We sell components to limb-fitting workshops from a catalogue, and they keep asking for a passive skeletal arm for people who have lost an arm above the elbow. It runs from the socket to the fingertips and has an elbow that locks. The wearer sets every joint with the sound hand, so no batteries. Plan on 600 a year. We have our own lathes, mills and presses, and suppliers for castings, mouldings, sheet work, springs, heat treatment and coatings.

The workshop moulds one end into a resin socket, and no resin may get into the joint. The arm must measure at least 560 mm from socket face to wrist face, and the fitter must be able to take 100 mm off either half with a saw and hand tools. A foam cover and glove go over it, so between the end fittings it can't be more than 40 mm wide or deep when straight. It will see sweat. Mass is 485 g with the hand.

It has to carry 1 kg in the hand, and the joints must stay put even with the arm held out straight and level. The locked elbow takes 10 N m either way. I want at least 125° of bend from straight, in steps of 20° or less, with no more than 2° of shake when locked. It should lock itself when let go and release with one finger or a pull cord, at 15 N or less with the hand empty. At the shoulder end and at the wrist, people need to tilt it 15° any way and turn it right round. The hand should open to 70 mm, hold on its own with at least 5 N, and not drop a 1 kg bag hung on the thumb.

The designer's answer:

**What 1 kg does to a long, thin arm**

I aim for 620 mm between socket and wrist faces, so the longest wearers are covered and everyone else is cut down. A bag in the crook of the thumb hangs 394 mm from the elbow axis. With the forearm level that is 9.81 x 0.394 = 3.9 N m, plus about 1 N m for the forearm and hand. The 10 N m asked of the lock is therefore twice the working load.

The hard case is the top joint with the arm straight out. The bag is then 0.69 m away and asks 6.7 N m, and the arm's own weight brings it to about 8.6 N m. The wrist sees only about 1 N m.

**A skeleton that a saw can shorten**

Each half is a 19 x 1 mm tube of 7075-T6, 234 mm long. At 8.6 N m it carries 8,600 / 242 = 36 MPa, so strength doesn't set its size. The elbow sleeve does: its spigot goes inside the tube and round a 10 mm stud. A 16 mm tube would leave that spigot 1.9 mm of wall, and 19 mm leaves 3.4 mm.

Threaded tube ends would have to be recut after every shortening. I leave the outer end plain and clamp it, and bond the elbow end between a spigot and a ferrule. About 216 mm of tube is free between the fittings.

**One screw for three directions**

Tilt and turn could come from two crossed hinges and a swivel, but that is three frictions to set at each end. A ball joint needs one. The same joint serves both ends: a 13.2 mm steel ball sits between the nose of a slit housing and a bronze cup screwed in behind it. The cup can be followed up as the seats wear.

A window opposite the slit splits the housing's middle into two jaws, so one M4 screw closes the nose on the ball and the collar on the tube together. At 3 N m it pulls 3 / (0.2 x 0.004) = 3.7 kN. The collar is bored 0.1 mm under the tube, so it keeps some grip when the ball is set lightly.

The ball's neck is 7.5 mm with a 4.2 mm hole, and 10 N m bends it to 10,000 / 37 = 270 MPa. The stud slips into its end disc on a hexagon and is held by one axial M4 screw. The workshop can laminate the socket disc alone, well away from the joint.

**An elbow lock that load pulls shut**

A friction lock with two faces at a 12 mm mean radius needs 10,000 / (2 x 0.15 x 12) = 2.8 kN of clamping, too much for one finger to release. A tooth needs only to be lifted. I put ten notches in a sector, 139 / 9 = 15.4° apart, and a pawl between two cheeks.

The tooth works at 12.4 mm radius, so 10 N m puts 806 N on it. A tapered tooth would take up all play, but at least one flank then pushes the pawl out. The lock spring gives 20 N x 10.1 mm = 200 N mm, and 806 N beats that with a lever of only 0.3 mm. Tooth and notch are therefore a dovetail, undercut 5° a side, and a load either way draws the tooth in. The price is play: 0.22 mm at the tooth is 1.0°, and the bearings add about 0.3°.

The tooth's neck is 1.25 mm. Counting only the 4.4 mm engaged, it bends at 806 x 1.3 / (4.4 x 1.25² / 6) = 915 MPa. Pawl and sector are 42CrMo4 hardened to 45 HRC, which yields near 1,300 MPa.

A lever under the pivot's cap works the pawl through a slanted slot, and an eye at its tip takes a cord. The sector turns on a bronze bush between acetal washers. Its rivets sit in a clevis, in double shear: 10,000 / 7.5 / 25.1 = 53 MPa. The cheek rivets see 61 MPa. Studs and cheeks are hard anodised 7075, because in steel they would weigh 50 g more. At the groove for its clamp screw, 10 N m bends a stud to 10,000 / 54 = 185 MPa, against a yield of 503.

**Turning the limbs at the elbow**

Each sleeve turns on its round stud until an M3 screw clamps it. The screw lies in a groove of the stud, so a slack limb stays on. I estimate 7 N m of grip with the screw at 1.8 N m. The worst twist is about 4.9 N m, with upper arm and forearm both level and the elbow square.

**A hand that opens both ways**

With a fixed thumb, the fingers would have to swing 50° to open 70 mm at their 82 mm radius. The closing spring's line would then pass 5.7 mm from the pivot, inside the spring's own 6.5 mm radius. So a link drives the thumb the opposite way: 33° of finger gives 79 mm between the pads.

The spring pulls 45 + 11.3 x 4.3 = 94 N shut and about 164 N open. Shut, its 12.7 mm lever gives about 1,190 N mm. That closes fingers and thumb together, so it leaves 8 N at the pads. Fingers and thumb are 3 mm plate on stainless posts, between two 2 mm plates.

**Making 600**

Round pieces are turned from bar, sheet pieces are laser cut, and the pawl, the sector's notches and the hand base are milled. Nothing needs a mould or a stamping die, and the slit housings get wrought 7075 rather than a casting. The housings are hard anodised for the ball's seat. Both cheeks are reamed as a pair, so that the pivot runs true, and their bores are plugged while they are anodised. Springs come from a coiler. Screws, dowels, rivets, washer and nut are standard. There are no cables.

**Stacking and servicing it**

The elbow is stacked on two dowels in the back cheek: washer, bush, sector, washer, then the forearm stud with pawl and spring, then the front cheek. The rivets are set with a jig pin through the bores. Lever, pivot and nut follow. The bonded tubes go on the studs, the finished ball joints on the tubes, and the hand is screwed to the wrist disc last. To shorten a limb, the fitter slackens one screw, spreads the slit, pulls the ball joint off and saws.

**Against the brief**

- Length 560 mm, 100 mm removable: met, 620 mm, and 216 mm of free tube in each half.
- 40 mm wide or deep: to be checked again with the larger ball joints below, which take up much of the room left. As drawn it is about 34 x 30 mm over the housing's screw head and the lever. The end discs themselves are 48 and 42 mm.
- 485 g: to be checked again with the larger ball joints below. With 1.5 mm tube walls and steel studs and cheeks in the elbow I add up about 540 g. The 1 mm wall saves 2 x 234 x 26 x 0.0028 = 34 g, less 2 g for thicker spigots, and the 7075 in the elbow saves 50 g, so the arm as drawn comes to 540 - 32 - 50 = 458 g. The larger balls make that 478 g, which leaves 7 g for thicker webs, so the arm has to be weighed. The thin tube needs a test in its collar, for hold and for crushing.
- Elbow 10 N m either way: to be tested. The tooth sees 915 MPa with the load at mid-flank, and more if it bears near the tip: 837 x 1.75 / 1.146 = 1,280 MPa, which is all but its yield. So the tooth's neck or the sector must be made thicker before release.
- 1 kg, forearm level: to be tested. The lock sees 4.9 of its 10 N m, but the 7 N m of grip in the upper sleeve is an estimate.
- 1 kg, arm straight out: missed in the weakest direction. I estimate 8 to 12 N m at the upper ball, depending on direction, at a friction of 0.15. The low end falls short of 8.6, and a screw that pulls a quarter low leaves only 6. So the seats stay dry, the ball must grow to 16 mm and its screw must be a class 12.9 cap screw at 4 N m, which holds 6 x 16 / 13.2 x 4 / 3 = 9.7 N m. That adds about 10 g a joint. The friction is assumed, so the larger ball's hold still has to be tested.
- Bend of 125° in steps of 20° or less: met, 139° in steps of 15.4°.
- Locks when let go: to be tested. The spring pushes the tooth into the next notch that passes.
- Shake of 2°: met by calculation, 1.3°, or 1.7° at the limits of the flanks. That is still 10 to 13 mm at the fingertips.
- Release at 15 N, hand empty: to be tested. I estimate 5 to 7 N unloaded and 11 N with the forearm level. With 1 kg in the hand it is about 33 N, so the wearer should take the load off first.
- Tilt 15° and full turn: met as drawn, 21° and no stop. The larger ball joints have to keep to it.
- Set with the sound hand: to be tested. At 12 N m the upper ball takes 12 / 0.29 = 41 N at the elbow, and the larger one 66 N. A wrist set as tight would take 12 / 0.12 = 100 N at the pads, so a lower torque has to be worked out for its screw. The sleeves need a hex key, and you haven't yet said whether that will do.
- Hand, 70 mm and 5 N: met, 79 mm open and 7 N even at the very tips. A bag at the thumb's tip needs about 15 N to open it, against 10.
- Resin kept out: met, the disc is laminated alone. Its M4 hole runs right through, so the disc is sent with a waxed nylon M4 x 6 screw in it, put in from the ball's side and taken out once the resin is hard. That screw isn't in the model yet. The upper ball joint is sent without its disc. The workshop screws the two together through the cup, with threadlocker and at 3.5 N m, before it pushes the joint on its tube.
- Sweat: to be tested. The blackened elbow steel relies on the cover. So does the aluminium of studs and cheeks where it touches steel, for there sweat eats the aluminium first, above all in the cheeks' bare bores. Foam soaks up sweat, so the steel must get a tight coating such as nickel, and the bores a sealant.

The other weak spot is the web beside the housing's screw. I estimate 480 MPa there on the thickest tube, against a yield of 503, and the screw's pull can stray by a quarter. So even 3 N m is too much as drawn: it can reach 1.25 x 480 = 600 MPa, or 600 x 4 / 3 = 800 MPa at the 4 N m that the larger ball needs, and a cracked web drops the arm. The web must be thickened to bear that; by how much has to be worked out.

The larger ball, its cap screw, the thicker web, the stronger tooth and the new coatings are not in the model below. The ball joints and the tooth hold up release, because the arm could sag or drop. So does the weight until an arm with them has been weighed, because you set 485 g.

design.py (build123d, millimetres) builds the pieces and their assembly, and ends with product, the parts list, where each made piece names the folder of its shop programs. Its other words: bodies: what moves as one, the first standing still; joins: how the copies of a body hold; joints: a tree, each at 0 in the pose drawn; after: joints that move first; holds_by: the pair that keeps a setting, or hand, or load; stops: copies that meet at the end of a range; loops: pins that close a linkage; springs: their two ends; order: each copy with the way it comes from, and how far; show: about six seconds of the product at work; stands: false if it is held, hung or bolted down; mounted: what a wall, door or bench holds; set: formed after fitting; along: threaded on before the wire is fixed; carries: the load of its use; yearly: how many are made in a year; spec: the ratings, loads, sizes and flows of such a product; drives: what moves each axis; tools: tool points with their payload; tolerances: datums, sizes and fits that matter, by piece. Part 1 of 2:

FILE: design.py
"""Above-elbow skeletal prosthetic arm: two clamped ball joints, a locking elbow and a spring-closed pinch hand."""

from math import acos, asin, atan2, cos, degrees, dist, hypot, radians, sin, sqrt, tan

from build123d import *


# ---------------------------------------------------------------- pose
ELBOW_HEIGHT = 55.5
FLEXION = 139
WRIST_TWIST = 6
UPPER_HOUSING_TURN, WRIST_HOUSING_TURN = -78, 193  # where each slit points, from the front toward the outside of the upper arm or the top of the forearm
UPPER_CLAMP_TURN, FORE_CLAMP_TURN = 56, -31

# ---------------------------------------------------------------- shop standards
EDGE = 0.3  # broken edge
LEAD = 0.5  # lead-in chamfer
RUN = 0.04  # running clearance, off the shaft
CLOSE = 0.03  # the same, where play would shake the locked elbow
SLIDE = 0.1  # play of a loose fit
FLOAT = 0.3  # end float of a plate, more than sheet strays in thickness
M3, M3_PITCH, M3_CLEAR, M3_CLOSE = 3, 0.5, 3.4, 3.2
M4, M4_PITCH, M4_CLOSE = 4, 0.7, 4.2
M3_CORE, M4_CORE = M3 - M3_PITCH, M4 - M4_PITCH

# ---------------------------------------------------------------- tubes and sleeves
TUBE_D, TUBE_L = 19, 234  # drawn to 0.05 either way
TUBE_WALL = 1
BOND = 0.2  # room for adhesive, on the diameter
SLEEVE_D, FERRULE_L, FERRULE_EDGE = 21, 11.5, 0.2
FERRULE_BORE = TUBE_D + BOND
CLAMP_HEAD_L = 11
DAM_PRESS, DAM_L = 0.04, 3  # the ferrule is pressed on an unslit collar, which keeps the adhesive from slits and jaw
DAM_D, DAM_END = FERRULE_BORE + DAM_PRESS, CLAMP_HEAD_L + DAM_L
CLAMP_SPIGOT_D, CLAMP_SPIGOT_L = TUBE_D - 2 * TUBE_WALL - BOND, 16
GLUE_GROOVE_D, GLUE_GROOVE_W = 14.8, 2  # takes the adhesive that the tube pushes ahead
CLAMP_SLIT, CROSS_SLIT = 1.5, 1  # along the head, and half way across behind it
CLAMP_SCREW_AT, CLAMP_SCREW_OFF = 5, 5.7  # tightened to 1.8 N m, the class 12.9 screw holds about 7 N m of twist
CLAMP_CBORE_D, CLAMP_SEAT = 6, 3.3
UPPER_CLAMP_AT, FORE_CLAMP_AT = 29.5, 36  # from the elbow axis
UPPER_OFFSET, FORE_OFFSET = 1, 4  # the elbow axis lies inside both centre lines

# ---------------------------------------------------------------- ball joints
HOUSING_D, HOUSING_L, NOSE_D, NOSE_R = 27.5, 29, 14.5, 0.4
TAPER_END, BAND_END = 10, 19.5
TUBE_GRIP = 0.1  # the slit collar is bored under the tube's size and grips it by its own spring, however lightly the ball is set
TUBE_SEAT_D, TUBE_SEAT_L = TUBE_D - TUBE_GRIP, 9  # plain, so that the fitter can saw the tube to any length
TUBE_RELIEF_D, TUBE_RELIEF_L = 19.4, 2
WINDOW_AT, WINDOW_W, WINDOW_PAST = 14.5, 9, 2
HOUSING_SLIT = 1.5
POCKET_AT, POCKET_W, POCKET_OFF, PINCH_SEAT = 15.7, 9, 7.7, 9  # one pocket, for the screw's head, shallow for the sake of the web under it; the jaw with the thread is solid
PINCH_AT, PINCH_OFF, PINCH_L = 16, 7.2, 20  # set in toward the ball: at 3 N m (3.7 kN) the ball holds 8 to 12 N m in tilt, at a friction of 0.15
PINCH_SLOT_AT, PINCH_SLOT_L, PINCH_THREAD_AT = 15.2, 6, 5  # oblong up to the thread, which eases the stress beside the hole and where it opens into the bore
# The closing nose wedges the ball back into the cup, so that it is gripped on two wide bands, one on each side of its equator.
SOCKET_D, BALL_IN = 13.2, 5  # the ball's centre lies that far behind the tip of the nose
BALL_AT = HOUSING_L - BALL_IN
SEAT_FROM, MOUTH_D, FLARE_D = 1, 11.4, 12.6  # the nose's band begins ahead of the ball's centre, and the mouth flares to pass the neck
CUP_THREAD, CUP_PITCH = 14, 0.75  # M14 x 0.75: the ball passes its core; threadlocker bears the 1 N m by which a twisted ball outdoes the thread's friction
CUP_FROM, CUP_TO, CUP_BORE = 5.6, 2.5, 9  # behind the ball's centre
CUP_SLOT_W, CUP_SLOT_H = 1.5, 0.6  # for a forked key
HOUSING_BORE, CUP_RELIEF_L = CUP_THREAD + SLIDE, 3  # the thread's relief also frees the ball's equator
BALL_D, BALL_BACK = SOCKET_D - RUN, 5.2
NECK_D, NECK_R = 7.5, 1.5  # 270 MPa of bending at 10 N m
NECK_AT = sqrt((BALL_D / 2 + NECK_R) ** 2 - (NECK_D / 2 + NECK_R) ** 2)
POCKET_D, STUD_END = 9, 13.5  # the stud slips into the disc on a pilot and a hexagon of the same size, and comes off with its screw
STUD_PLAY = 0.08  # room for nickel and anodising between a milled and a broached hexagon
STUD_D, KEY_CORNERS, KEY_END = POCKET_D - STUD_PLAY, 10.2, 11
STUD_CBORE_D, STUD_SEAT, STUD_SCREW_L = 7.3, -0.5, 20  # its screw (3.5 N m) is reached through the cup, clear of the laminate
TILT = 21  # the nose meets the floor of the dish
NOSE_GAP = 1.4
BOSS_D, BOSS_H = 29, 1.4
DISH_D, DISH_H = 15, 0.85
BOSS_AT = BALL_IN + NOSE_GAP  # from the ball centre
POCKET_END, KEYWAY_END, SCREW_END = STUD_END - BOSS_AT, KEY_END + EDGE - BOSS_AT, STUD_SEAT + STUD_SCREW_L - BOSS_AT  # from the face of the boss
SOCKET_DISC_D, SOCKET_DISC_T = 48, 8
TIE_GROOVE_AT, TIE_GROOVE_W, TIE_GROOVE_D = 2.3, 3, 44
KNURL_TEETH, KNURL_DEPTH = 150, 0.2  # straight, 1 mm pitch
HUB_D, HUB_TOP_D, HUB_H = 20, 8, 3.8  # takes the thread of the stud's screw
WRIST_DISC_D, WRIST_DISC_T = 42, 5
PILOT_D, PILOT_L = 16, 3
HAND_THREAD, HAND_PITCH, HAND_THREAD_L = 12, 1.5, 16.5  # M12 x 1.5; the wrist disc is this hand's own flange, not a socket for other hands
HAND_RELIEF_D, HAND_RELIEF_L = 9.8, 2.3

# ---------------------------------------------------------------- elbow, about its axis, the forearm toward -x
HEAD_R, CHEEK_T = 15.5, 2
CHEEK_GAP = 6.1
CHEEK_FACE = CHEEK_GAP / 2 + CHEEK_T
SHANK_BORE, SHANK_L = 10, 24  # each limb turns on its round stud until it is clamped; the stud bridges the cross slit
SHANK_D = SHANK_BORE - RUN
SHANK_GROOVE_D, SHANK_GROOVE_R = 8.2, 3  # the clamp screw lies in it, and keeps the limb on while it is slack
TANG_W, FORE_COLLAR_L = 16, 1  # the cheeks' ends seat on the forearm stud's collar
CHEEK_END = FORE_CLAMP_AT - FORE_COLLAR_L
FORE_RIVET_D, FORE_RIVET_HEAD, FORE_RIVET_AT, FORE_RIVET_PITCH = 3.5, 5.4, 31.5, 8.5  # in double shear, 61 MPa at 10 N m
UPPER_RIVET_D, UPPER_RIVET_HEAD, UPPER_RIVET_AT, UPPER_RIVET_PITCH = 4, 6.2, 22.5, 7.5  # in double shear, 53 MPa at 10 N m
RIVET_PLAY = 0.1  # the rivets fill it as they are upset
TANG_END, TANG_NOSE, TANG_NOSE_UNDER = 28.7, 22.2, -3.5
COLLAR_D, COLLAR_L = 19, 2.5
CLEVIS_END, CLEVIS_FRONT = 17.5, 4.5  # the upper stud grips the sector from both sides; its front jaw ends just short of the cheek
CLEVIS_BACK = 5.5  # both faces from the middle plane
SECTOR_R, SECTOR_T = 13.2, 4.4  # ground on both faces, from 5 mm plate
SECTOR_END, CLEVIS_SLOT = UPPER_CLAMP_AT - COLLAR_L, SECTOR_T + CLOSE
SECTOR_OUTER = 9.8
NOTCHES, NOTCH_W, NOTCH_R, NOTCH_IN = 10, 1.7, 0.75, 0.6  # the width is at the tooth's middle; the tooth stays clear of the floor
NOTCH_PITCH = FLEXION / (NOTCHES - 1)
NOTCH_BEVEL_AT, NOTCH_BEVEL = 0.15, 45  # on the edge that the tooth of a falling forearm meets first
TOOTH_R, TOOTH_ANGLE = 12.4, 245
TOOTH_UNDERCUT = 5  # a side: tooth and notch are a dovetail, so that a load either way draws the tooth in
TOOTH_PLAY, FLANK_TOLERANCE = 0.22, 0.02  # the play lets the tooth's head through the notch's throat
TOOTH_W = NOTCH_W - TOOTH_PLAY
TOOTH_TIP, TOOTH_CORNER, TOOTH_NECK, TOOTH_ROOT, TOOTH_BACK = -0.7, 0.25, 1.3, 1.5, 3.6
TOOTH_FLARE, TOOTH_FLARE_R = 20, 1.5  # the tooth widens again outside the sector's rim
DOWEL_D, DOWEL_L, DOWEL_PRESS = 3, 10, 0.02  # ISO 8734, hardened, pressed in flush; they are bought, so the interference comes off the reamer
STOP_R, STOP_ANGLE, STOP_SLOT_W = 8.5, 35, 3.2
PAWL_PIVOT, PAWL_T, PAWL_SWING = (-15.2, -7.6), 5.8, 11.5
PAWL_BOSS_R, PAWL_TAIL, PAWL_HEEL = 3.2, (-28.4, -8.8), (-27.5, -12.5)
CAM_PIN, CAM_PIN_D, CAM_PIN_L, CAM_PIN_PRESS = (-18.7, 0), 4, 10, 0.01
CAM_SLOT_W, CAM_SLOT_L, CAM_SLOT_SPARE = 4.2, 5.8, 0.6  # greased; it slopes 36 degrees or more under the pin, so the lever returns even when dry
CAM_WINDOW_W = 4.6  # in the front cheek; one end seats the engaged pawl, the other stops the lifted lever
DRIFT_D = 2.5  # in the back cheek, to drive the cam pin out
LOCK_SPRING_X, LOCK_SPRING_D, LOCK_SPRING_WIRE, LOCK_SPRING_COILS, LOCK_SPRING_FREE = -25.3, 4.3, 0.7, 10, 16.2  # 20 to 30 N; 5 to 7 N at the lever's eye
SPRING_SEAT_D, SPRING_SEAT_H, SPRING_GUIDE_L = 4.5, 0.8, 6.3  # a seat in the pawl's tail, and a guide in the tang's nose
LOCK_SPRING_FOOT, LOCK_SPRING_TOP = PAWL_TAIL[1] - SPRING_SEAT_H, TANG_NOSE_UNDER + SPRING_GUIDE_L
PIVOT_D, SECTOR_BORE, BUSH_EDGE = 8, 11, 0.2
PIVOT_SHANK_D, BUSH_D = PIVOT_D - CLOSE, SECTOR_BORE - CLOSE
PIVOT_SHANK_L = 2 * CHEEK_FACE - 0.4  # short of the stack, so that the nut clamps pin, cheeks and bush as one; the sector turns on the bush
THRUST_D, SECTOR_FLOAT = 22.5, 0.1  # the washers are faced to thickness, so the float stays within 0.04 to 0.16
THRUST_T = (CHEEK_GAP - SECTOR_T - SECTOR_FLOAT) / 2
LEVER_BORE, JOURNAL_L = 10, 2.3  # the lever turns on a journal under the cap
JOURNAL_D = LEVER_BORE - RUN
CAP_D, CAP_RIM, CAP_CONE_D, CAP_TOP_D, CAP_H, CAP_EDGE = 23, 2.5, 20, 11.5, 4, 0.8
PIVOT_THREAD, PIVOT_PITCH, PIVOT_THREAD_L, PIVOT_RELIEF_D, PIVOT_RELIEF_L = 6, 1, 10, 4.6, 1.5
PIVOT_HEX, PIVOT_HEX_L, PIVOT_HEX_DRILL = 3, 3, 4.5  # a key holds the pin while its nut is tightened
LEVER_T, LEVER_SWING, LEVER_HUB_R = 2, 8, 10.8
LEVER_BEND_R, LEVER_RISE = 2, 8
LEVER_RAMP_AT, LEVER_RAMP = 26.5, 40
LEVER_DIP_AT, LEVER_DIP = 69, 10
BLADE_Y, BLADE_W = -4.2, 9.4
EYE_AT, EYE_D = 7.8, 6.2  # from the last bend
LEVER_HEEL, LEVER_THROAT = (-18.5, -12.3), (-24, BLADE_Y - BLADE_W / 2)
LEVER_SHOULDER, LEVER_NECK = (-22, 7.8), (-26.2, 2.8)

# ---------------------------------------------------------------- hand, from the face of the wrist disc, the tips toward -x
BASE_W, BASE_DEPTH, BASE_L = 33, 25, 17.5
BASE_BEVEL_L, BASE_BEVEL_W, BASE_EDGE = 4.5, 3.5, 0.5
TONGUE_END, TONGUE_TOP, TONGUE_T, TONGUE_R = -43, 7, 4.5, 3  # under the palm plate; the thumb's tail stops on it
TONGUE_LOBE = -28.5  # it holds the far end of the spring's anchor
PALM_SCREWS = [(-14.3, side * 9.7) for side in (1, -1)]
BACK_SCREWS = [(-6, side * 12) for side in (1, -1)]
BASE_THREAD_L = 7.5
PLATE_T, JAW_T, LINK_T = 2, 3, 2
PALM_END, PALM_W, PALM_WAIST, LOBE_R = -10, 27, -35, 5
PALM_BACK_EDGE = [(-25, PALM_W / 2, 4), (-31.5, 16, 8), (-38.5, 15.5, 4)]
PALM_FRONT_EDGE = [(-48.3, 4.2, 3), (-48.8, 0.5, 10), (-47.5, -3.8, 3), (-50, -12, 20)]
BACK_END, BACK_WAISTS, BACK_LOBE_R = -1, (-26, -29), 5.6
BACK_FRONT_EDGE = (-48, -1, 20)
FINGER_PIVOT, THUMB_PIVOT = (-51.5, 18), (-49, -22)
TIE, TAIL = (-63, 9.5), (-35, -18.5)
FINGER_BOSS_R, THUMB_BOSS_R, TAIL_R, LINK_EYE_R = 6.7, 6.1, 4.3, 4.2
TIP, PAD = (-114.8, -47.4), (-107, -42.8)  # the line along which finger and thumb meet
TIP_R, FINGER_GAP = 0.8, 16
FINGER_OUTSIDE = [(-92.3, 5.8, 8), (-107.5, -19, 20), (-111.6, -40, 15)]  # knuckles, as (x, y, radius)
FINGER_INSIDE = [(-100.7, -22.6, 4), (-85.8, -4.3, 8)]
THUMB_INSIDE = [(-66.7, -35.5, 10), (-82, -44.3, 3)]
THUMB_OUTSIDE = [(-80, -52.7, 3), (-52.3, -37.4, 10)]
LINK_WAIST = (0.3, 3.8)
FINGER_OPEN = 33  # gives 79 mm between the pads
POST_D, JAW_WASHER_D = 6, 10
FINGER_POST_D, WAIST_D, WAIST_R = 8, 3.5, 6.7  # the waist passes the spring when the hand is open
THUMB_SPACER_D = 9
POST_THREAD_L, POST_DRILL_L = 6, 7
LINK_PIN_D, LINK_PIN_SEAT, LINK_PIN_HEAD_D, LINK_PIN_HEAD_L = 5.5, 4, 7.5, 1.2
PEEN_D, PEEN_H = 5, 0.8  # the link pin is riveted over the thumb
LINK_ROOM = LINK_T + FLOAT
TIE_COLLAR_D, TIE_COLLAR_L = 7, 1  # keeps the link
ANCHOR, ANCHOR_TIP_D, ANCHOR_TIP_L = (-24.5, -9.5), 4, 4
ANCHOR_L = BASE_DEPTH - TONGUE_T - FLOAT
HOOK_Z, HOOK_GROOVE_D, HOOK_GROOVE_R = -1.1, 4.6, 1.25  # the spring's eyes slip over the ends of the posts
GRIP_SPRING_D, GRIP_SPRING_WIRE, GRIP_SPRING_COILS = 13, 2.1, 13.5  # 11.3 N/mm; a pinch of 8 N shut, and 11 N open
GRIP_SPRING_TENSION = 45  # newtons of initial tension, wound in
GRIP_SPRING_EYE = 6.4  # inside; the last coil at each end is coned down to this small eye, which spares the hooks
GRIP_SPRING_FREE = (GRIP_SPRING_COILS + 1) * GRIP_SPRING_WIRE + 2 * GRIP_SPRING_EYE  # inside the eyes

UP = (Align.CENTER, Align.CENTER, Align.MIN)
DOWN = (Align.CENTER, Align.CENTER, Align.MAX)
FLIP = Rot(180, 0, 0)
HUB = "hub"


# ---------------------------------------------------------------- plane geometry
def polar(r, angle, centre=(0, 0)):
    return (centre[0] + r * cos(radians(angle)), centre[1] + r * sin(radians(angle)))


def heading(a, b):
    return degrees(atan2(b[1] - a[1], b[0] - a[0]))


def turned(point, angle, centre=(0, 0)):
    return polar(dist(point, centre), heading(centre, point) + angle, centre)


def tangent_point(point, radius, side):
    """Where a line from the point touches a circle about the origin."""
    return polar(radius, heading((0, 0), point) + side * degrees(acos(radius / hypot(*point))))


def point_length(diameter, angle=118):
    """How far a drill's point runs ahead of its full diameter."""
    return diameter / 2 / tan(radians(angle / 2))


def seen_from(origin, point):
    return (point[0] - origin[0], point[1] - origin[1], *point[2:])


def outline(nodes, origin=(0, 0)):
    """A face, anticlockwise through corners (x, y, radius) and round hubs (x, y, radius, HUB)."""
    nodes = [seen_from(origin, node) for node in nodes]
    wrap = [node[2] if HUB in node else 0 for node in nodes]
    ways = [heading(a, b) - degrees(asin((rb - ra) / dist(a[:2], b[:2]))) for a, b, ra, rb in zip(nodes, nodes[1:] + nodes[:1], wrap, wrap[1:] + wrap[:1])]
    arcs = []
    for node, into, out in zip(nodes, ways[-1:] + ways, ways):
        radius = node[2]
        if HUB in node:
            bend, centre = (out - into) % 360, node[:2]
        else:
            bend = (out - into + 180) % 360 - 180
            radius *= 1 if bend > 0 else -1
            centre = polar(radius / cos(radians(bend / 2)), into + bend / 2 + 90, node)
        arcs.append([polar(radius, into + bend * part - 90, centre) for part in (0, 0.5, 1)])
    with BuildSketch(mode=Mode.PRIVATE) as sketch:
        with BuildLine():
            for arc, following in zip(arcs, arcs[1:] + arcs[:1]):
                if dist(arc[0], arc[2]) > 1e-6:
                    ThreePointArc(*arc)
                Line(arc[2], following[0])
        make_face()
    return sketch.sketch


def half_section(*points):
    """The face to revolve about Z, through (diameter, z); a third number rounds that corner."""
    return Plane.XZ * outline([(d / 2, z, *(rest or [0])) for d, z, *rest in points])


def thumb_swing(finger_angle):
    """How far the link turns the thumb when the fingers open by that angle."""
    tie, tail = turned(TIE, -finger_angle, FINGER_PIVOT), dist(TAIL, THUMB_PIVOT)
    span = dist(tie, THUMB_PIVOT)
    return heading(THUMB_PIVOT, tie) - degrees(acos((span**2 + tail**2 - LINK_L**2) / (2 * span * tail))) - heading(THUMB_PIVOT, TAIL)


TOOTH = polar(TOOTH_R, TOOTH_ANGLE)
TOOTH_WAY = heading(PAWL_PIVOT, TOOTH) - 90  # the tooth stands square to the line to the pawl's pivot
NOTCH_CORE = NOTCH_W - 2 * NOTCH_R / cos(radians(TOOTH_UNDERCUT))  # the width that the centres of its corners lie on
STOP_PIN = polar(STOP_R, STOP_ANGLE)
CAM_PIN_LIFTED = turned(CAM_PIN, -PAWL_SWING, PAWL_PIVOT)
CAM_WAY = heading(CAM_PIN, turned(CAM_PIN_LIFTED, LEVER_SWING))
CAM_SLOT = [polar(along - CAM_SLOT_SPARE, CAM_WAY, CAM_PIN) for along in (0, CAM_SLOT_L)]
CAM_WINDOW = [polar((CAM_WINDOW_W - CAM_PIN_D) / 2, heading(end, other), end) for end, other in ((CAM_PIN, CAM_PIN_LIFTED), (CAM_PIN_LIFTED, CAM_PIN))]
HOUSING_GROOVES = [(TUBE_RELIEF_D, TUBE_SEAT_L, TUBE_RELIEF_L), (HOUSING_BORE, BALL_AT + SEAT_FROM, CUP_RELIEF_L)]  # diameter, end toward the nose, length
MOUTH_AT = BALL_AT + sqrt(SOCKET_D**2 - MOUTH_D**2) / 2
PAWL_BORES = [(DOWEL_D + CLOSE, (0, 0)), (CAM_PIN_D - CAM_PIN_PRESS, seen_from(PAWL_PIVOT, CAM_PIN))]
FORE_RIVETS = [(-FORE_RIVET_AT, -FORE_OFFSET + side * FORE_RIVET_PITCH / 2) for side in (1, -1)]
UPPER_RIVETS = [(UPPER_RIVET_AT, -UPPER_OFFSET + side * UPPER_RIVET_PITCH / 2) for side in (1, -1)]
LINK_L = dist(TIE, TAIL)
THUMB_OPEN = thumb_swing(FINGER_OPEN)
TONGUE_BOTTOM = turned(TAIL, THUMB_OPEN, THUMB_PIVOT)[1] + TAIL_R
JAW_WASHER_L = (BASE_DEPTH - FINGER_GAP - FLOAT) / 2 - JAW_T
FINGER_JOURNAL_L = (BASE_DEPTH - FINGER_GAP + FLOAT) / 2
THUMB_SPACER_L = (BASE_DEPTH + FINGER_GAP - FLOAT) / 2
GRIP_SPRING_L = round(dist(TIE, ANCHOR) + HOOK_GROOVE_D, 1)  # as fitted, inside the eyes
PALM_HOLES = [*[(M3_CLEAR, place) for place in PALM_SCREWS], *[(M3_CLOSE, place) for place in (FINGER_PIVOT, THUMB_PIVOT)]]
BACK_HOLES = [*[(M3_CLEAR, place) for place in BACK_SCREWS], *[(M3_CLOSE, place) for place in (FINGER_PIVOT, THUMB_PIVOT, ANCHOR)]]
FINGER_HOLES, FINGER_SEATS = [(M3_CLOSE, seen_from(FINGER_PIVOT, TIE))], [(POST_D, (0, 0))]
THUMB_SEATS = [(POST_D, (0, 0)), (LINK_PIN_SEAT, seen_from(THUMB_PIVOT, TAIL))]
LINK_SEATS = [(LINK_PIN_D, (0, 0)), (LINK_PIN_D, (LINK_L, 0))]


# ---------------------------------------------------------------- ball joints
def disc_underside(diameter):
    """From the pocket for the ball stud, over dish and boss, to the rim; the boss's face is z = 0."""
    return [(M4, POCKET_END), (POCKET_D, POCKET_END), (POCKET_D, DISH_H + EDGE), (POCKET_D + 2 * EDGE, DISH_H), (DISH_D, DISH_H), (DISH_D, 0), (BOSS_D - 2 * LEAD, 0), (BOSS_D, LEAD),
            (BOSS_D, BOSS_H, 0.4), (diameter - 2 * LEAD, BOSS_H), (diameter, BOSS_H + LEAD)]


def hexagon(across):
    with BuildSketch(mode=Mode.PRIVATE) as face:
        RegularPolygon(across / 2, 6, major_radius=False)
    return face.sketch


def make_socket_disc():
    """The laminate of the socket is tied into the groove, and grips the knurl on the upper flange."""
    d, groove, top = SOCKET_DISC_D, BOSS_H + TIE_GROOVE_AT, BOSS_H + SOCKET_DISC_T
    with BuildPart() as disc:
        revolve(half_section(*disc_underside(d), (d, groove), (TIE_GROOVE_D, groove), (TIE_GROOVE_D, groove + TIE_GROOVE_W), (d, groove + TIE_GROOVE_W),
                             (d, top - LEAD), (d - 2 * LEAD, top), (HUB_D, top), (HUB_TOP_D, top + HUB_H), (M4, top + HUB_H)), Axis.Z)
        with BuildSketch(Plane.XY.offset(groove + TIE_GROOVE_W)):
            with PolarLocations(d / 2, KNURL_TEETH):
                RegularPolygon(KNURL_DEPTH, 4)
        extrude(amount=SOCKET_DISC_T, mode=Mode.SUBTRACT)
        extrude(hexagon(POCKET_D), KEYWAY_END, mode=Mode.SUBTRACT)
    return disc.part


def make_wrist_disc():
    d, face = WRIST_DISC_D, BOSS_H + WRIST_DISC_T
    pilot, end, start, tapped = face + PILOT_L, face + HAND_THREAD_L, (HAND_THREAD - HAND_RELIEF_D) / 2, SCREW_END + 2 * M4_PITCH
    with BuildPart() as disc:
        revolve(half_section(*disc_underside(d), (d, face - LEAD), (d - 2 * LEAD, face), (PILOT_D - RUN, face, 0.4), (PILOT_D - RUN, pilot - EDGE), (PILOT_D - RUN - 2 * EDGE, pilot),
                             (HAND_RELIEF_D, pilot), (HAND_RELIEF_D, pilot + HAND_RELIEF_L), (HAND_THREAD, pilot + HAND_RELIEF_L), (HAND_THREAD, end - start), (HAND_RELIEF_D, end),
                             (M4_CORE, end), (M4_CORE, tapped), (M4, tapped)), Axis.Z)
        extrude(hexagon(POCKET_D), KEYWAY_END, mode=Mode.SUBTRACT)
    return disc.part


def make_ball_stud():
    r, groove, corner, pilot = BALL_D / 2, (NECK_D / 2 + NECK_R, NECK_AT), KEY_CORNERS / 2, STUD_D / 2
    back, blend = (sqrt(r**2 - BALL_BACK**2), -BALL_BACK), polar(r, heading((0, 0), groove))
    shoulder = (corner, NECK_AT + sqrt(NECK_R**2 - (groove[0] - corner) ** 2))
    with BuildPart() as stud:
        with BuildSketch(Plane.XZ):
            with BuildLine():
                ThreePointArc(back, (r, 0), blend)
                ThreePointArc(blend, (NECK_D / 2, NECK_AT), shoulder)
                Polyline(shoulder, (corner, KEY_END - EDGE), (corner - EDGE, KEY_END), (pilot, KEY_END), (pilot, STUD_END - EDGE), (pilot - EDGE, STUD_END), (0, STUD_END), (0, -BALL_BACK), back)
            make_face()
        revolve(axis=Axis.Z)
        with BuildSketch(Plane.XY.offset(NECK_AT)):
            Circle(r)
            add(hexagon(STUD_D), mode=Mode.SUBTRACT)
        extrude(amount=KEY_END - NECK_AT, mode=Mode.SUBTRACT)
        with Locations(Pos(0, 0, -BALL_BACK) * FLIP):
            CounterBoreHole(M4_CLOSE / 2, STUD_CBORE_D / 2, BALL_BACK + STUD_SEAT)
    return stud.part


def make_ball_cup():
    """The ball's rear seat. With an offcut of the tube in the collar, it is screwed in until the ball tilts at 1 N m; it can be followed up as the seats wear."""
    with BuildPart() as cup:
        revolve(half_section((CUP_BORE, -CUP_FROM), (CUP_THREAD, -CUP_FROM), (CUP_THREAD, -CUP_TO - EDGE), (CUP_THREAD - 2 * EDGE, -CUP_TO), (CUP_BORE, -CUP_TO)), Axis.Z)
        Sphere(SOCKET_D / 2, mode=Mode.SUBTRACT)
        with Locations((0, 0, -CUP_FROM)):
            Box(CUP_SLOT_W, 2 * CUP_THREAD, CUP_SLOT_H, align=UP, mode=Mode.SUBTRACT)
    return cup.part


def make_ball_housing():
    """Hard anodised, for the ball's seat, and dyed gold."""
    thread = BALL_AT - CUP_FROM
    with BuildPart() as housing:
        revolve(half_section((TUBE_SEAT_D + 2 * EDGE, 0), (SLEEVE_D, 0), (HOUSING_D, TAPER_END), (HOUSING_D, BAND_END), (NOSE_D, HOUSING_L, NOSE_R), (FLARE_D, HOUSING_L), (MOUTH_D, MOUTH_AT),
                             (MOUTH_D, BALL_AT), (CUP_THREAD, BALL_AT), (CUP_THREAD, thread), (HOUSING_BORE, thread), (HOUSING_BORE, TUBE_SEAT_L + EDGE), (HOUSING_BORE + 2 * EDGE, TUBE_SEAT_L),
                             (TUBE_SEAT_D, TUBE_SEAT_L), (TUBE_SEAT_D, EDGE)), Axis.Z)
        for diameter, end, length in HOUSING_GROOVES:
            with Locations((0, 0, end)):
                Cylinder(diameter / 2, length, align=DOWN, mode=Mode.SUBTRACT)
        with Locations((0, 0, BALL_AT)):
            Sphere(SOCKET_D / 2, mode=Mode.SUBTRACT)
        with BuildSketch(Plane.XZ):
            SlotCenterPoint((-HOUSING_D / 2, WINDOW_AT), (WINDOW_PAST - WINDOW_W / 2, WINDOW_AT), WINDOW_W)
        extrude(amount=HOUSING_D, both=True, mode=Mode.SUBTRACT)
        with BuildSketch(Plane.XZ.offset(-PINCH_SEAT)):
            SlotCenterPoint((HOUSING_D / 2, POCKET_AT), (POCKET_OFF, POCKET_AT), POCKET_W)
        extrude(amount=-HOUSING_D, mode=Mode.SUBTRACT)
        with BuildSketch(Plane.XZ.offset(PINCH_THREAD_AT)):
            with Locations((PINCH_OFF, PINCH_SLOT_AT)):
                SlotOverall(PINCH_SLOT_L, M4_CLOSE, rotation=90)
        extrude(amount=-HOUSING_D, mode=Mode.SUBTRACT)
        with BuildSketch(Plane.XZ):
            with Locations((PINCH_OFF, PINCH_AT)):
                Circle(M4 / 2)
        extrude(amount=HOUSING_D, mode=Mode.SUBTRACT)
        Box(HOUSING_D, HOUSING_SLIT, HOUSING_L, align=(Align.MIN, Align.CENTER, Align.MIN), mode=Mode.SUBTRACT)
    return housing.part


# ---------------------------------------------------------------- tubes and sleeves
def ring(outside, bore, length, edge=EDGE):
    with BuildPart() as sleeve:
        Cylinder(outside / 2, length, align=UP)
        Hole(bore / 2)
        if edge:
            chamfer(sleeve.edges().filter_by(GeomType.CIRCLE), edge)
    return sleeve.part


def make_tube():
    """Bonded at the elbow. The other end is plain: the fitter slackens the pinch screw, spreads the slit, pulls the ball joint off and saws it to the wearer's length."""
    return ring(TUBE_D, TUBE_D - 2 * TUBE_WALL, TUBE_L)


def make_ferrule():
    return ring(SLEEVE_D, FERRULE_BORE, FERRULE_L, FERRULE_EDGE)


def make_hinge_clamp():
    groove, end = DAM_END + GLUE_GROOVE_W, DAM_END + CLAMP_SPIGOT_L
    with BuildPart() as clamp:
        revolve(half_section((SHANK_BORE + 2 * LEAD, 0), (SLEEVE_D - 2 * LEAD, 0), (SLEEVE_D, LEAD), (SLEEVE_D, CLAMP_HEAD_L), (DAM_D, CLAMP_HEAD_L), (DAM_D, DAM_END - EDGE), (DAM_D - 2 * EDGE, DAM_END),
                             (GLUE_GROOVE_D, DAM_END), (GLUE_GROOVE_D, groove), (CLAMP_SPIGOT_D, groove), (CLAMP_SPIGOT_D, end - LEAD), (CLAMP_SPIGOT_D - 2 * LEAD, end), (SHANK_BORE, end), (SHANK_BORE, LEAD)), Axis.Z)
        for start, side, hole in ((CLAMP_SEAT, 1, CLAMP_CBORE_D), (0, 1, M3_CLEAR), (0, -1, M3)):
            with BuildSketch(Plane.XZ.offset(start)):
                with Locations((CLAMP_SCREW_OFF, CLAMP_SCREW_AT)):
                    Circle(hole / 2)
            extrude(amount=side * SLEEVE_D, mode=Mode.SUBTRACT)
        Box(SLEEVE_D, CLAMP_SLIT, CLAMP_HEAD_L, align=(Align.MIN, Align.CENTER, Align.MIN), mode=Mode.SUBTRACT)
        with Locations((0, 0, CLAMP_HEAD_L)):
            Box(SLEEVE_D, SLEEVE_D, CROSS_SLIT, align=(Align.MIN, Align.CENTER, Align.MIN), mode=Mode.SUBTRACT)
    return clamp.part


# ---------------------------------------------------------------- elbow
def stud_blank(head_d, head_l):
    """Both elbow studs, hard anodised: the shank along +Z from the shoulder, and the head below it."""
    d = SHANK_D
    with BuildPart() as blank:
        revolve(half_section((0, -head_l), (head_d, -head_l), (head_d, 0), (d, 0, 0.4), (d, SHANK_L - 2 * LEAD), (d - 4 * LEAD, SHANK_L), (0, SHANK_L)), Axis.Z)
        with Locations((0, 0, CLAMP_SCREW_AT)):
            Torus(SHANK_GROOVE_D / 2 + SHANK_GROOVE_R, SHANK_GROOVE_R, mode=Mode.SUBTRACT)
    return blank.part


def make_forearm_stud():
    under, end = FORE_OFFSET + TANG_NOSE_UNDER, TANG_END - FORE_CLAMP_AT
    with BuildPart() as stud:
        add(stud_blank(TANG_W, FORE_CLAMP_AT - TANG_NOSE))
        with Locations(*[(side * (CHEEK_GAP + TANG_W) / 2, 0, -FORE_COLLAR_L) for side in (1, -1)]):
            Box(TANG_W, TANG_W, FORE_CLAMP_AT, align=DOWN, mode=Mode.SUBTRACT)
        with Locations((0, under - TANG_W / 2, end)):
            Box(TANG_W, TANG_W, FORE_CLAMP_AT, align=DOWN, mode=Mode.SUBTRACT)
        with BuildSketch(Plane.YZ):
            with Locations(*[(y + FORE_OFFSET, -x - FORE_CLAMP_AT) for x, y in FORE_RIVETS]):
                Circle((FORE_RIVET_D + RIVET_PLAY) / 2)
        extrude(amount=TANG_W, both=True, mode=Mode.SUBTRACT)
        with BuildSketch(Plane.XZ):
            with Locations((0, -LOCK_SPRING_X - FORE_CLAMP_AT)):
                Circle(SPRING_SEAT_D / 2)
        extrude(amount=-(under + SPRING_GUIDE_L), mode=Mode.SUBTRACT)
    return stud.part


def make_upper_stud():
    with BuildPart() as stud:
        add(stud_blank(COLLAR_D, UPPER_CLAMP_AT - CLEVIS_END))
        with Locations((COLLAR_D / 2 + CLEVIS_FRONT, 0, -COLLAR_L), (-COLLAR_D / 2 - CLEVIS_BACK, 0, -COLLAR_L)):
            Box(COLLAR_D, COLLAR_D, UPPER_CLAMP_AT, align=DOWN, mode=Mode.SUBTRACT)
        with Locations((0, 0, -COLLAR_L)):
            Box(CLEVIS_SLOT, 2 * COLLAR_D, UPPER_CLAMP_AT, align=DOWN, mode=Mode.SUBTRACT)
        with BuildSketch(Plane.XZ):
            with Locations((0, CLEVIS_END - UPPER_CLAMP_AT)):
                RegularPolygon(CLEVIS_SLOT / 2 + EDGE, 4)
        extrude(amount=COLLAR_D, both=True, mode=Mode.SUBTRACT)  # lead-in
        with Locations(*[(0, side * (TANG_W + COLLAR_D) / 2, 0) for side in (1, -1)]):
            Box(COLLAR_D, COLLAR_D, UPPER_CLAMP_AT, align=DOWN, mode=Mode.SUBTRACT)
        with Locations(*[Pos(CLEVIS_FRONT, y + UPPER_OFFSET, x - UPPER_CLAMP_AT) * Rot(0, 90, 0) for x, y in UPPER_RIVETS]):
            CounterSinkHole((UPPER_RIVET_D + RIVET_PLAY) / 2, UPPER_RIVET_HEAD / 2, counter_sink_angle=90)
    return stud.part


def sector_outline():
    inner, corner = TANG_W / 2 - UPPER_OFFSET, (SECTOR_END, -SECTOR_OUTER)
    with BuildSketch(mode=Mode.PRIVATE) as blank:
        add(outline([(*corner, 1), (SECTOR_END, inner, 1), (0, inner, 0), (*tangent_point(corner, SECTOR_R, -1), 0)]))
        Circle(SECTOR_R)
        fillet(blank.vertices().sort_by_distance((SECTOR_R, inner, 0))[0], 2)
    return blank.sketch


def flank(width, side, along):
    """A point on a flank of a tooth or notch of that width, that far outward of the tooth's middle; side 1 carries the forearm's weight."""
    across = width / 2 - along * tan(radians(TOOTH_UNDERCUT))
    return polar(side * across, TOOTH_WAY + 90, polar(along, TOOTH_WAY, TOOTH))


def notch_outline():
    floor, bevel = [(*flank(NOTCH_CORE, side, -NOTCH_IN), NOTCH_R, HUB) for side in (1, -1)], flank(NOTCH_W, -1, NOTCH_BEVEL_AT)
    return outline([*floor, (*bevel, 0), (*polar(TOOTH_ROOT, TOOTH_WAY - NOTCH_BEVEL, bevel), 0), (*flank(NOTCH_W, 1, TOOTH_ROOT), 0)])


def make_sector():
    with BuildPart() as sector:
        extrude(sector_outline(), SECTOR_T)
        with Locations((0, 0, SECTOR_T)):
            CounterSinkHole(SECTOR_BORE / 2, SECTOR_BORE / 2 + EDGE, counter_sink_angle=90)
        with BuildSketch():
            with PolarLocations(0, NOTCHES, -FLEXION, FLEXION + NOTCH_PITCH):
                add(notch_outline())
            SlotArc(CenterArc((0, 0), STOP_R, STOP_ANGLE - FLEXION, FLEXION, mode=Mode.PRIVATE), STOP_SLOT_W)
        extrude(amount=SECTOR_T, mode=Mode.SUBTRACT)
        with Locations(*UPPER_RIVETS):
            Hole((UPPER_RIVET_D + RIVET_PLAY) / 2)
    return sector.part


def cheek_outline():
    top, bottom = TANG_W / 2 - FORE_OFFSET + LEAD, (-CHEEK_END, -TANG_W / 2 - FORE_OFFSET)
    with BuildSketch(mode=Mode.PRIVATE) as plate:
        add(outline([(0, top, 0), (-CHEEK_END, top, 1), (*bottom, 1), (*tangent_point(bottom, HEAD_R, 1), 0)]))
        Circle(HEAD_R)
        fillet(plate.vertices().sort_by_distance((-HEAD_R, top, 0))[0], 3)
    return plate.sketch


def cheek(inner_face):
    """Both cheeks are drilled and reamed in line, as a clamped pair, and hard anodised with their bores plugged; the dowels enter from the inner face."""
    with BuildPart() as plate:
        extrude(cheek_outline(), CHEEK_T)
        with Locations((0, 0, CHEEK_T)):
            CounterSinkHole(PIVOT_D / 2, PIVOT_D / 2 + EDGE, counter_sink_angle=90)
        with Locations(*[Pos(*place) * inner_face for place in (PAWL_PIVOT, STOP_PIN)]):
            CounterSinkHole((DOWEL_D - DOWEL_PRESS) / 2, DOWEL_D / 2 + EDGE, counter_sink_angle=90)
        with Locations(*FORE_RIVETS):
            Hole((FORE_RIVET_D + RIVET_PLAY) / 2)
    return plate.part


def make_back_cheek():
    with BuildPart() as plate:
        add(cheek(Pos(0, 0, CHEEK_T)))
        with Locations(CAM_PIN):
            Hole(DRIFT_D / 2)
    return plate.part


def slot(start, end, width):
    with BuildSketch(mode=Mode.PRIVATE) as cut:
        SlotCenterPoint(((start[0] + end[0]) / 2, (start[1] + end[1]) / 2), end, width)
    return cut.sketch


def make_front_cheek():
    with BuildPart() as plate:
        add(cheek(FLIP))
        extrude(slot(*CAM_WINDOW, CAM_WINDOW_W), CHEEK_T, mode=Mode.SUBTRACT)
        with Locations(*[(*rivet, CHEEK_T) for rivet in FORE_RIVETS]):
            CounterSinkHole((FORE_RIVET_D + RIVET_PLAY) / 2, FORE_RIVET_HEAD / 2, counter_sink_angle=90)
    return plate.part


def pawl_outline():
    neck = flank(TOOTH_W, 1, TOOTH_NECK)
    back = polar(TOOTH_BACK - TOOTH_NECK, TOOTH_WAY + TOOTH_FLARE, neck)
    tooth = [(*back, 1.5), (*neck, TOOTH_FLARE_R), *[(*flank(TOOTH_W, side, TOOTH_TIP), TOOTH_CORNER) for side in (1, -1)], (*flank(TOOTH_W, -1, TOOTH_ROOT), 0.8)]
    return outline([(*PAWL_HEEL, 0.6), *tooth, (-11.3, -8.6, 4), (-12.4, -5.8, 3), (-14.8, -3, 4), (*CAM_PIN, PAWL_BOSS_R, HUB), (-19.8, PAWL_TAIL[1], 1.6), (*PAWL_TAIL, 0.3)], PAWL_PIVOT)


def make_pawl():
    with BuildPart() as pawl:
        extrude(pawl_outline(), PAWL_T)
        for diameter, place in PAWL_BORES:
            with Locations((*place, PAWL_T)):
                CounterSinkHole(diameter / 2, diameter / 2 + EDGE, counter_sink_angle=90)
        with BuildSketch(Plane.XZ.offset(PAWL_PIVOT[1] - PAWL_TAIL[1])):
            with Locations((LOCK_SPRING_X - PAWL_PIVOT[0], PAWL_T / 2)):
                Circle(SPRING_SEAT_D / 2)
        extrude(amount=SPRING_SEAT_H, mode=Mode.SUBTRACT)
    return pawl.part


def make_lock_spring():
    return ring(LOCK_SPRING_D, LOCK_SPRING_D - 2 * LOCK_SPRING_WIRE, LOCK_SPRING_TOP - LOCK_SPRING_FOOT, 0)


LEVER_CREST_AT = LEVER_RAMP_AT + LEVER_RISE / tan(radians(LEVER_RAMP))


def lever_plan(crest, end):
    """The lever's outline, with its blade from x = -crest to the nodes in end."""
    upper, lower = BLADE_Y + BLADE_W / 2, BLADE_Y - BLADE_W / 2
    return [(0, 0, LEVER_HUB_R, HUB), (*LEVER_SHOULDER, 3), (*LEVER_NECK, 2), (-crest, upper, 5), *end, (LEVER_THROAT[0], lower, 4), (*LEVER_HEEL, 4)]


def make_lock_lever():
    t, r, reach = LEVER_T, LEVER_BEND_R, LEVER_DIP_AT + 2 * BLADE_W
    ramp, dip = t * tan(radians(LEVER_RAMP / 2)), t * tan(radians(LEVER_DIP / 2))
    drop = (reach - LEVER_DIP_AT) * tan(radians(LEVER_DIP))
    side = [(CAP_D, 0, 0), (CAP_D, t, 0), (-LEVER_RAMP_AT + ramp, t, r), (-LEVER_CREST_AT + ramp, LEVER_RISE + t, r + t), (-LEVER_DIP_AT - dip, LEVER_RISE + t, r + t),
            (-reach - dip, LEVER_RISE + t - drop, 0), (-reach, LEVER_RISE - drop, 0), (-LEVER_DIP_AT, LEVER_RISE, r), (-LEVER_CREST_AT, LEVER_RISE, r), (-LEVER_RAMP_AT, 0, r + t)]
    tip = Plane(Pos(-LEVER_DIP_AT, BLADE_Y, LEVER_RISE) * Rot(0, -LEVER_DIP, 0) * Pos(-EYE_AT, 0))
    with BuildPart() as lever:
        extrude(Plane.XZ * outline(side), CAP_D, both=True)
        extrude(outline(lever_plan(LEVER_CREST_AT, [(-reach, BLADE_Y + s * BLADE_W / 2, 0) for s in (1, -1)])), 2 * LEVER_RISE, mode=Mode.INTERSECT)
        with BuildSketch(tip):
            Rectangle(2 * BLADE_W, 2 * BLADE_W, align=(Align.MAX, Align.CENTER))
            Circle(BLADE_W / 2, mode=Mode.SUBTRACT)
            Circle(EYE_D / 2)
        extrude(amount=2 * t, both=True, mode=Mode.SUBTRACT)
        Hole(LEVER_BORE / 2)
        extrude(slot(*CAM_SLOT, CAM_SLOT_W), t, mode=Mode.SUBTRACT)
    return lever.part


def make_pivot_pin():
    """The journal's shoulder on the front cheek is z = 0."""
    shank, back, journal, under = PIVOT_SHANK_D, -PIVOT_SHANK_L, JOURNAL_D, JOURNAL_L
    end, start = back - PIVOT_THREAD_L, (PIVOT_THREAD - PIVOT_RELIEF_D) / 2
    with BuildPart() as pin:
        revolve(half_section((0, end + PIVOT_HEX_DRILL + point_length(PIVOT_HEX)), (PIVOT_HEX, end + PIVOT_HEX_DRILL), (PIVOT_HEX, end), (PIVOT_RELIEF_D, end), (PIVOT_THREAD, end + start),
                             (PIVOT_THREAD, back - PIVOT_RELIEF_L), (PIVOT_RELIEF_D, back - PIVOT_RELIEF_L), (PIVOT_RELIEF_D, back), (shank - 2 * EDGE, back), (shank, back + EDGE), (shank, 0),
                             (journal, 0), (journal, under), (CAP_D, under), (CAP_D, under + CAP_RIM, CAP_EDGE), (CAP_CONE_D, under + CAP_RIM), (CAP_TOP_D, under + CAP_H), (0, under + CAP_H)), Axis.Z)
        extrude(Plane.XY.offset(end) * hexagon(PIVOT_HEX), PIVOT_HEX_L, mode=Mode.SUBTRACT)
    return pin.part


def make_bush():
    return ring(BUSH_D, PIVOT_D, CHEEK_GAP, BUSH_EDGE)


def make_thrust_washer():
    with BuildPart() as washer:
        Cylinder(THRUST_D / 2, THRUST_T, align=UP)
        Hole((SECTOR_BORE + 2 * SLIDE) / 2)
        with Locations(STOP_PIN):
            Hole((DOWEL_D + 2 * SLIDE) / 2)
    return washer.part

# ---------------------------------------------------------------- hand
def base_outline():
    w, knee = BASE_W / 2, BASE_BEVEL_L - BASE_L
    tongue = [(-BASE_L, TONGUE_TOP, TONGUE_R), (TONGUE_END, TONGUE_TOP, TONGUE_R), (TONGUE_END, TONGUE_BOTTOM, 2), (TONGUE_LOBE, TONGUE_BOTTOM, TONGUE_R), (TONGUE_LOBE, BASE_BEVEL_W - w, 2)]
    return outline([(0, -w, 0), (0, w, 0), (knee, w, 3), (-BASE_L, w - BASE_BEVEL_W, 2), *tongue, (-BASE_L, BASE_BEVEL_W - w, 6), (knee, -w, 3)])


def make_hand_base():
    half = BASE_DEPTH / 2
    with BuildPart() as base:
        extrude(base_outline(), half, both=True)
        with Locations((-BASE_L, 0, half - TONGUE_T)):
            Box(BASE_W, BASE_W, BASE_DEPTH, align=(Align.MAX, Align.CENTER, Align.MAX), mode=Mode.SUBTRACT)
        levels = base.edges().group_by(Axis.Z)
        chamfer(levels[0] + levels[-1], BASE_EDGE)
        with Locations(Pos(*ANCHOR, half - TONGUE_T) * FLIP):
            CounterSinkHole((ANCHOR_TIP_D + SLIDE) / 2, (ANCHOR_TIP_D + SLIDE) / 2 + LEAD, TONGUE_T, 90)
        revolve(Rot(0, -90, 0) * half_section((0, 0), (PILOT_D + 2 * LEAD, 0), (PILOT_D, LEAD), (PILOT_D, PILOT_L + LEAD), (HAND_THREAD, PILOT_L + LEAD), (HAND_THREAD, BASE_L), (0, BASE_L)), Axis.X, mode=Mode.SUBTRACT)
        for side, places in ((1, PALM_SCREWS), (-1, BACK_SCREWS)):
            with BuildSketch(Plane.XY.offset(side * half)):
                with Locations(*places):
                    Circle(M3 / 2)
            extrude(amount=-side * BASE_THREAD_L, mode=Mode.SUBTRACT)
    return base.part


def plate(face, thickness, holes=(), seats=()):
    """A flat piece with plain holes and reamed seats, each as (diameter, place); the seats are chamfered on the back, where their pins go in."""
    with BuildPart() as flat:
        extrude(face, thickness)
        for diameter, place in holes:
            with Locations(place):
                Hole(diameter / 2)
        for diameter, place in seats:
            with Locations(Pos(*place) * FLIP):
                CounterSinkHole(diameter / 2, diameter / 2 + EDGE, counter_sink_angle=90)
    return flat.part


def palm_outline():
    w = PALM_W / 2
    return outline([(PALM_END, -w, 2), (PALM_END, w, 2), *PALM_BACK_EDGE, (*FINGER_PIVOT, LOBE_R, HUB), *PALM_FRONT_EDGE, (*THUMB_PIVOT, LOBE_R, HUB), (PALM_WAIST, -w, 5)])


def back_outline():
    w = BASE_W / 2
    return outline([(BACK_END, -w, 2), (BACK_END, w, 2), (BACK_WAISTS[0], w, 15), (*FINGER_PIVOT, BACK_LOBE_R, HUB), BACK_FRONT_EDGE, (*THUMB_PIVOT, BACK_LOBE_R, HUB), (BACK_WAISTS[1], -w, 15)])


def finger_outline():
    return outline([(*FINGER_PIVOT, FINGER_BOSS_R, HUB), *FINGER_OUTSIDE, (*TIP, TIP_R), (*PAD, 4), *FINGER_INSIDE], FINGER_PIVOT)


def thumb_outline():
    return outline([(*TAIL, TAIL_R, HUB), (*THUMB_PIVOT, THUMB_BOSS_R, HUB), *THUMB_INSIDE, (*PAD, 2), (*TIP, TIP_R), *THUMB_OUTSIDE], THUMB_PIVOT)


def link_outline():
    return outline([(0, 0, LINK_EYE_R, HUB), (LINK_L / 2, LINK_WAIST[0], 50), (LINK_L, 0, LINK_EYE_R, HUB), (LINK_L / 2, LINK_WAIST[1], 80)])


def make_palm_plate():
    return plate(palm_outline(), PLATE_T, PALM_HOLES)


def make_back_plate():
    return plate(back_outline(), PLATE_T, BACK_HOLES)


def make_finger():
    return plate(finger_outline(), JAW_T, FINGER_HOLES, FINGER_SEATS)


def make_thumb():
    return plate(thumb_outline(), JAW_T, seats=THUMB_SEATS)


def make_link():
    return plate(link_outline(), LINK_T, seats=LINK_SEATS)


def tapped_ends(length):
    """The inside of a post, from top to bottom: drilled through, and tapped M3 from both ends."""
    return [(M3, length), (M3, length - POST_THREAD_L), (M3_CORE, length - POST_THREAD_L), (M3_CORE, POST_THREAD_L), (M3, POST_THREAD_L), (M3, 0)]


def tapped_blind(end, way):
    """The same for a blind hole, from its point on the axis out to that end."""
    return [(0, end + way * (POST_DRILL_L + point_length(M3_CORE))), (M3_CORE, end + way * POST_DRILL_L), (M3_CORE, end + way * POST_THREAD_L), (M3, end + way * POST_THREAD_L), (M3, end)]


def make_pivot_post():
    d = POST_D - RUN
    with BuildPart() as post:
        revolve(half_section((d - 2 * EDGE, 0), (d, EDGE), (d, BASE_DEPTH - EDGE), (d - 2 * EDGE, BASE_DEPTH), *tapped_ends(BASE_DEPTH)), Axis.Z)
    return post.part


def make_finger_post():
    d, low, high = POST_D - RUN, FINGER_JOURNAL_L, BASE_DEPTH - FINGER_JOURNAL_L
    with BuildPart() as post:
        revolve(half_section(*tapped_blind(0, 1), (d - 2 * EDGE, 0), (d, EDGE), (d, low), (FINGER_POST_D, low), (FINGER_POST_D, high), (d, high), (d, BASE_DEPTH - EDGE), (d - 2 * EDGE, BASE_DEPTH),
                             *reversed(tapped_blind(BASE_DEPTH, -1))), Axis.Z)
        with Locations((0, 0, BASE_DEPTH / 2 + HOOK_Z)):
            Torus(WAIST_D / 2 + WAIST_R, WAIST_R, mode=Mode.SUBTRACT)
    return post.part


def make_tie_post():
    d, shoulder = LINK_PIN_D - RUN, FINGER_GAP - LINK_ROOM
    with BuildPart() as post:
        revolve(half_section((POST_D - 2 * EDGE, 0), (POST_D, EDGE), (POST_D, shoulder - TIE_COLLAR_L), (TIE_COLLAR_D, shoulder - TIE_COLLAR_L), (TIE_COLLAR_D, shoulder), (d, shoulder),
                             (d, FINGER_GAP - EDGE), (d - 2 * EDGE, FINGER_GAP), *tapped_ends(FINGER_GAP)), Axis.Z)
        with Locations((0, 0, FINGER_GAP / 2 + HOOK_Z)):
            Torus(HOOK_GROOVE_D / 2 + HOOK_GROOVE_R, HOOK_GROOVE_R, mode=Mode.SUBTRACT)
    return post.part


def make_anchor_post():
    end = ANCHOR_L + ANCHOR_TIP_L
    with BuildPart() as post:
        revolve(half_section(*tapped_blind(0, 1), (POST_D - 2 * EDGE, 0), (POST_D, EDGE), (POST_D, ANCHOR_L), (ANCHOR_TIP_D, ANCHOR_L), (ANCHOR_TIP_D, end - LEAD), (ANCHOR_TIP_D - 2 * LEAD, end), (0, end)), Axis.Z)
        with Locations((0, 0, BASE_DEPTH / 2 + HOOK_Z)):
            Torus(HOOK_GROOVE_D / 2 + HOOK_GROOVE_R, HOOK_GROOVE_R, mode=Mode.SUBTRACT)
    return post.part


LINK_PIN_BLANK_D = LINK_PIN_SEAT - RUN
LINK_PIN_BLANK_L = (LINK_PIN_SEAT**2 * JAW_T + PEEN_D**2 * PEEN_H) / LINK_PIN_BLANK_D**2


def link_pin(*seat):
    """A shoulder rivet with that end; the shoulder against the thumb is z = 0."""
    journal, head = LINK_PIN_D - RUN, -LINK_ROOM - LINK_PIN_HEAD_L
    with BuildPart() as pin:
        revolve(half_section((0, head), (LINK_PIN_HEAD_D, head), (LINK_PIN_HEAD_D, -LINK_ROOM), (journal, -LINK_ROOM), (journal, 0), *seat, (0, seat[-1][1])), Axis.Z)
    return pin.part


def make_link_pin():
    return link_pin((LINK_PIN_SEAT, 0), (LINK_PIN_SEAT, JAW_T), (PEEN_D, JAW_T), (PEEN_D, JAW_T + PEEN_H, EDGE), (PEEN_D - 2 * LEAD, JAW_T + PEEN_H))


def make_jaw_washer():
    return ring(JAW_WASHER_D, POST_D + SLIDE, JAW_WASHER_L, 0)


def make_thumb_spacer():
    return ring(THUMB_SPACER_D, POST_D + SLIDE, THUMB_SPACER_L, 0)


def make_grip_spring():
    return ring(GRIP_SPRING_D, GRIP_SPRING_D - 2 * GRIP_SPRING_WIRE, GRIP_SPRING_L, 0)


# ---------------------------------------------------------------- standard parts
def shank(d, length, top=0):
    return [(0, -length), (0.77 * d, -length), (d, 0.12 * d - length), (d, top)]


def cap_screw(d, length):
    """ISO 4762, class 12.9"""
    head, key = {M3: (5.5, 2.5), M4: (7, 3)}[d]
    with BuildPart() as screw:
        revolve(half_section(*shank(d, length), (head, 0), (head, 0.9 * d), (head - 0.16 * d, d), (0, d)), Axis.Z)
        extrude(Plane.XY.offset(d) * hexagon(key), -0.55 * d, mode=Mode.SUBTRACT)
    return screw.part


def button_screw(length):
    """ISO 7380 M4, class 10.9"""
    with BuildPart() as screw:
        revolve(half_section(*shank(M4, length), (7.6, 0), (7.6, 0.5), (5.6, 1.8, 3), (3.4, 2.2), (0, 2.2)), Axis.Z)
        extrude(Plane.XY.offset(2.2) * hexagon(2.5), -1.5, mode=Mode.SUBTRACT)
    return screw.part


def pan_screw(length):
    """ISO 7045 M3"""
    with BuildPart() as screw:
        revolve(half_section(*shank(M3, length), (5.6, 0), (5.6, 1.7, 1), (3.2, 2.4), (0, 2.4)), Axis.Z)
        with BuildSketch(Plane.XY.offset(2.4)):
            Rectangle(3.2, 0.8)
            Rectangle(0.8, 3.2)
        extrude(amount=-1.5, mode=Mode.SUBTRACT)
    return screw.part


def lock_nut():
    """ISO 7040 M6"""
    with BuildPart() as nut:
        extrude(hexagon(10), 7)
        revolve(half_section((PIVOT_THREAD, 0), (10, 0), (11.6, 0.62), (11.6, 4.58), (10, 5.2), (9.4, 5.2), (8, 7), (PIVOT_THREAD, 7)), Axis.Z, mode=Mode.INTERSECT)
    return nut.part


def dowel(d, length):
    """ISO 8734"""
    with BuildPart() as pin:
        Cylinder(d / 2, length, align=UP)
        chamfer(pin.edges().filter_by(GeomType.CIRCLE), d / 10)
    return pin.part


def rivet(d, countersink, grip):
    """DIN 660 as set: the round head lies below the grip, and the end is upset into the countersink and dressed flush at z = 0."""
    head, height = {3.5: (6.2, 2.1), 4: (7, 2.4)}[d]
    with BuildPart() as pin:
        with BuildSketch(Plane.XZ):
            with BuildLine():
                RadiusArc((0, -grip - height), (head / 2, -grip), -(head**2 / 4 + height**2) / (2 * height))
                Polyline((head / 2, -grip), (d / 2, -grip), (d / 2, (d - countersink) / 2), (countersink / 2, 0), (0, 0), (0, -grip - height))
            make_face()
        revolve(axis=Axis.Z)
    return pin.part


# ---------------------------------------------------------------- frames: plates lie in XY with +Z toward the front; round pieces point away from the elbow along +Z
ELBOW = Pos(0, 0, ELBOW_HEIGHT) * Rot(90, 0, 0)
SECTOR = ELBOW * Rot(0, 0, FLEXION)
FOREARM = ELBOW * Pos(-FORE_CLAMP_AT, -FORE_OFFSET) * Rot(0, -90, 0)
UPPER_ARM = ELBOW * Rot(0, 0, FLEXION - 180) * Pos(-UPPER_CLAMP_AT, UPPER_OFFSET) * Rot(0, -90, 0)
FERRULE, TUBE = Pos(0, 0, CLAMP_HEAD_L), Pos(0, 0, DAM_END)
HOUSING = TUBE * Pos(0, 0, TUBE_L - TUBE_SEAT_L)
UPPER_CLAMP, FORE_CLAMP = UPPER_ARM * Rot(0, 0, UPPER_CLAMP_TURN), FOREARM * Rot(0, 0, FORE_CLAMP_TURN)
UPPER_HOUSING, WRIST_HOUSING = UPPER_ARM * HOUSING * Rot(0, 0, UPPER_HOUSING_TURN), FOREARM * HOUSING * Rot(0, 0, WRIST_HOUSING_TURN)
UPPER_BALL = UPPER_ARM * HOUSING * Pos(0, 0, BALL_AT)
WRIST_BALL = FOREARM * HOUSING * Pos(0, 0, BALL_AT) * Rot(0, 0, WRIST_TWIST)
WRIST_FACE = WRIST_BALL * Pos(0, 0, BOSS_AT + BOSS_H + WRIST_DISC_T)
HAND = WRIST_FACE * Rot(0, 90, 0)
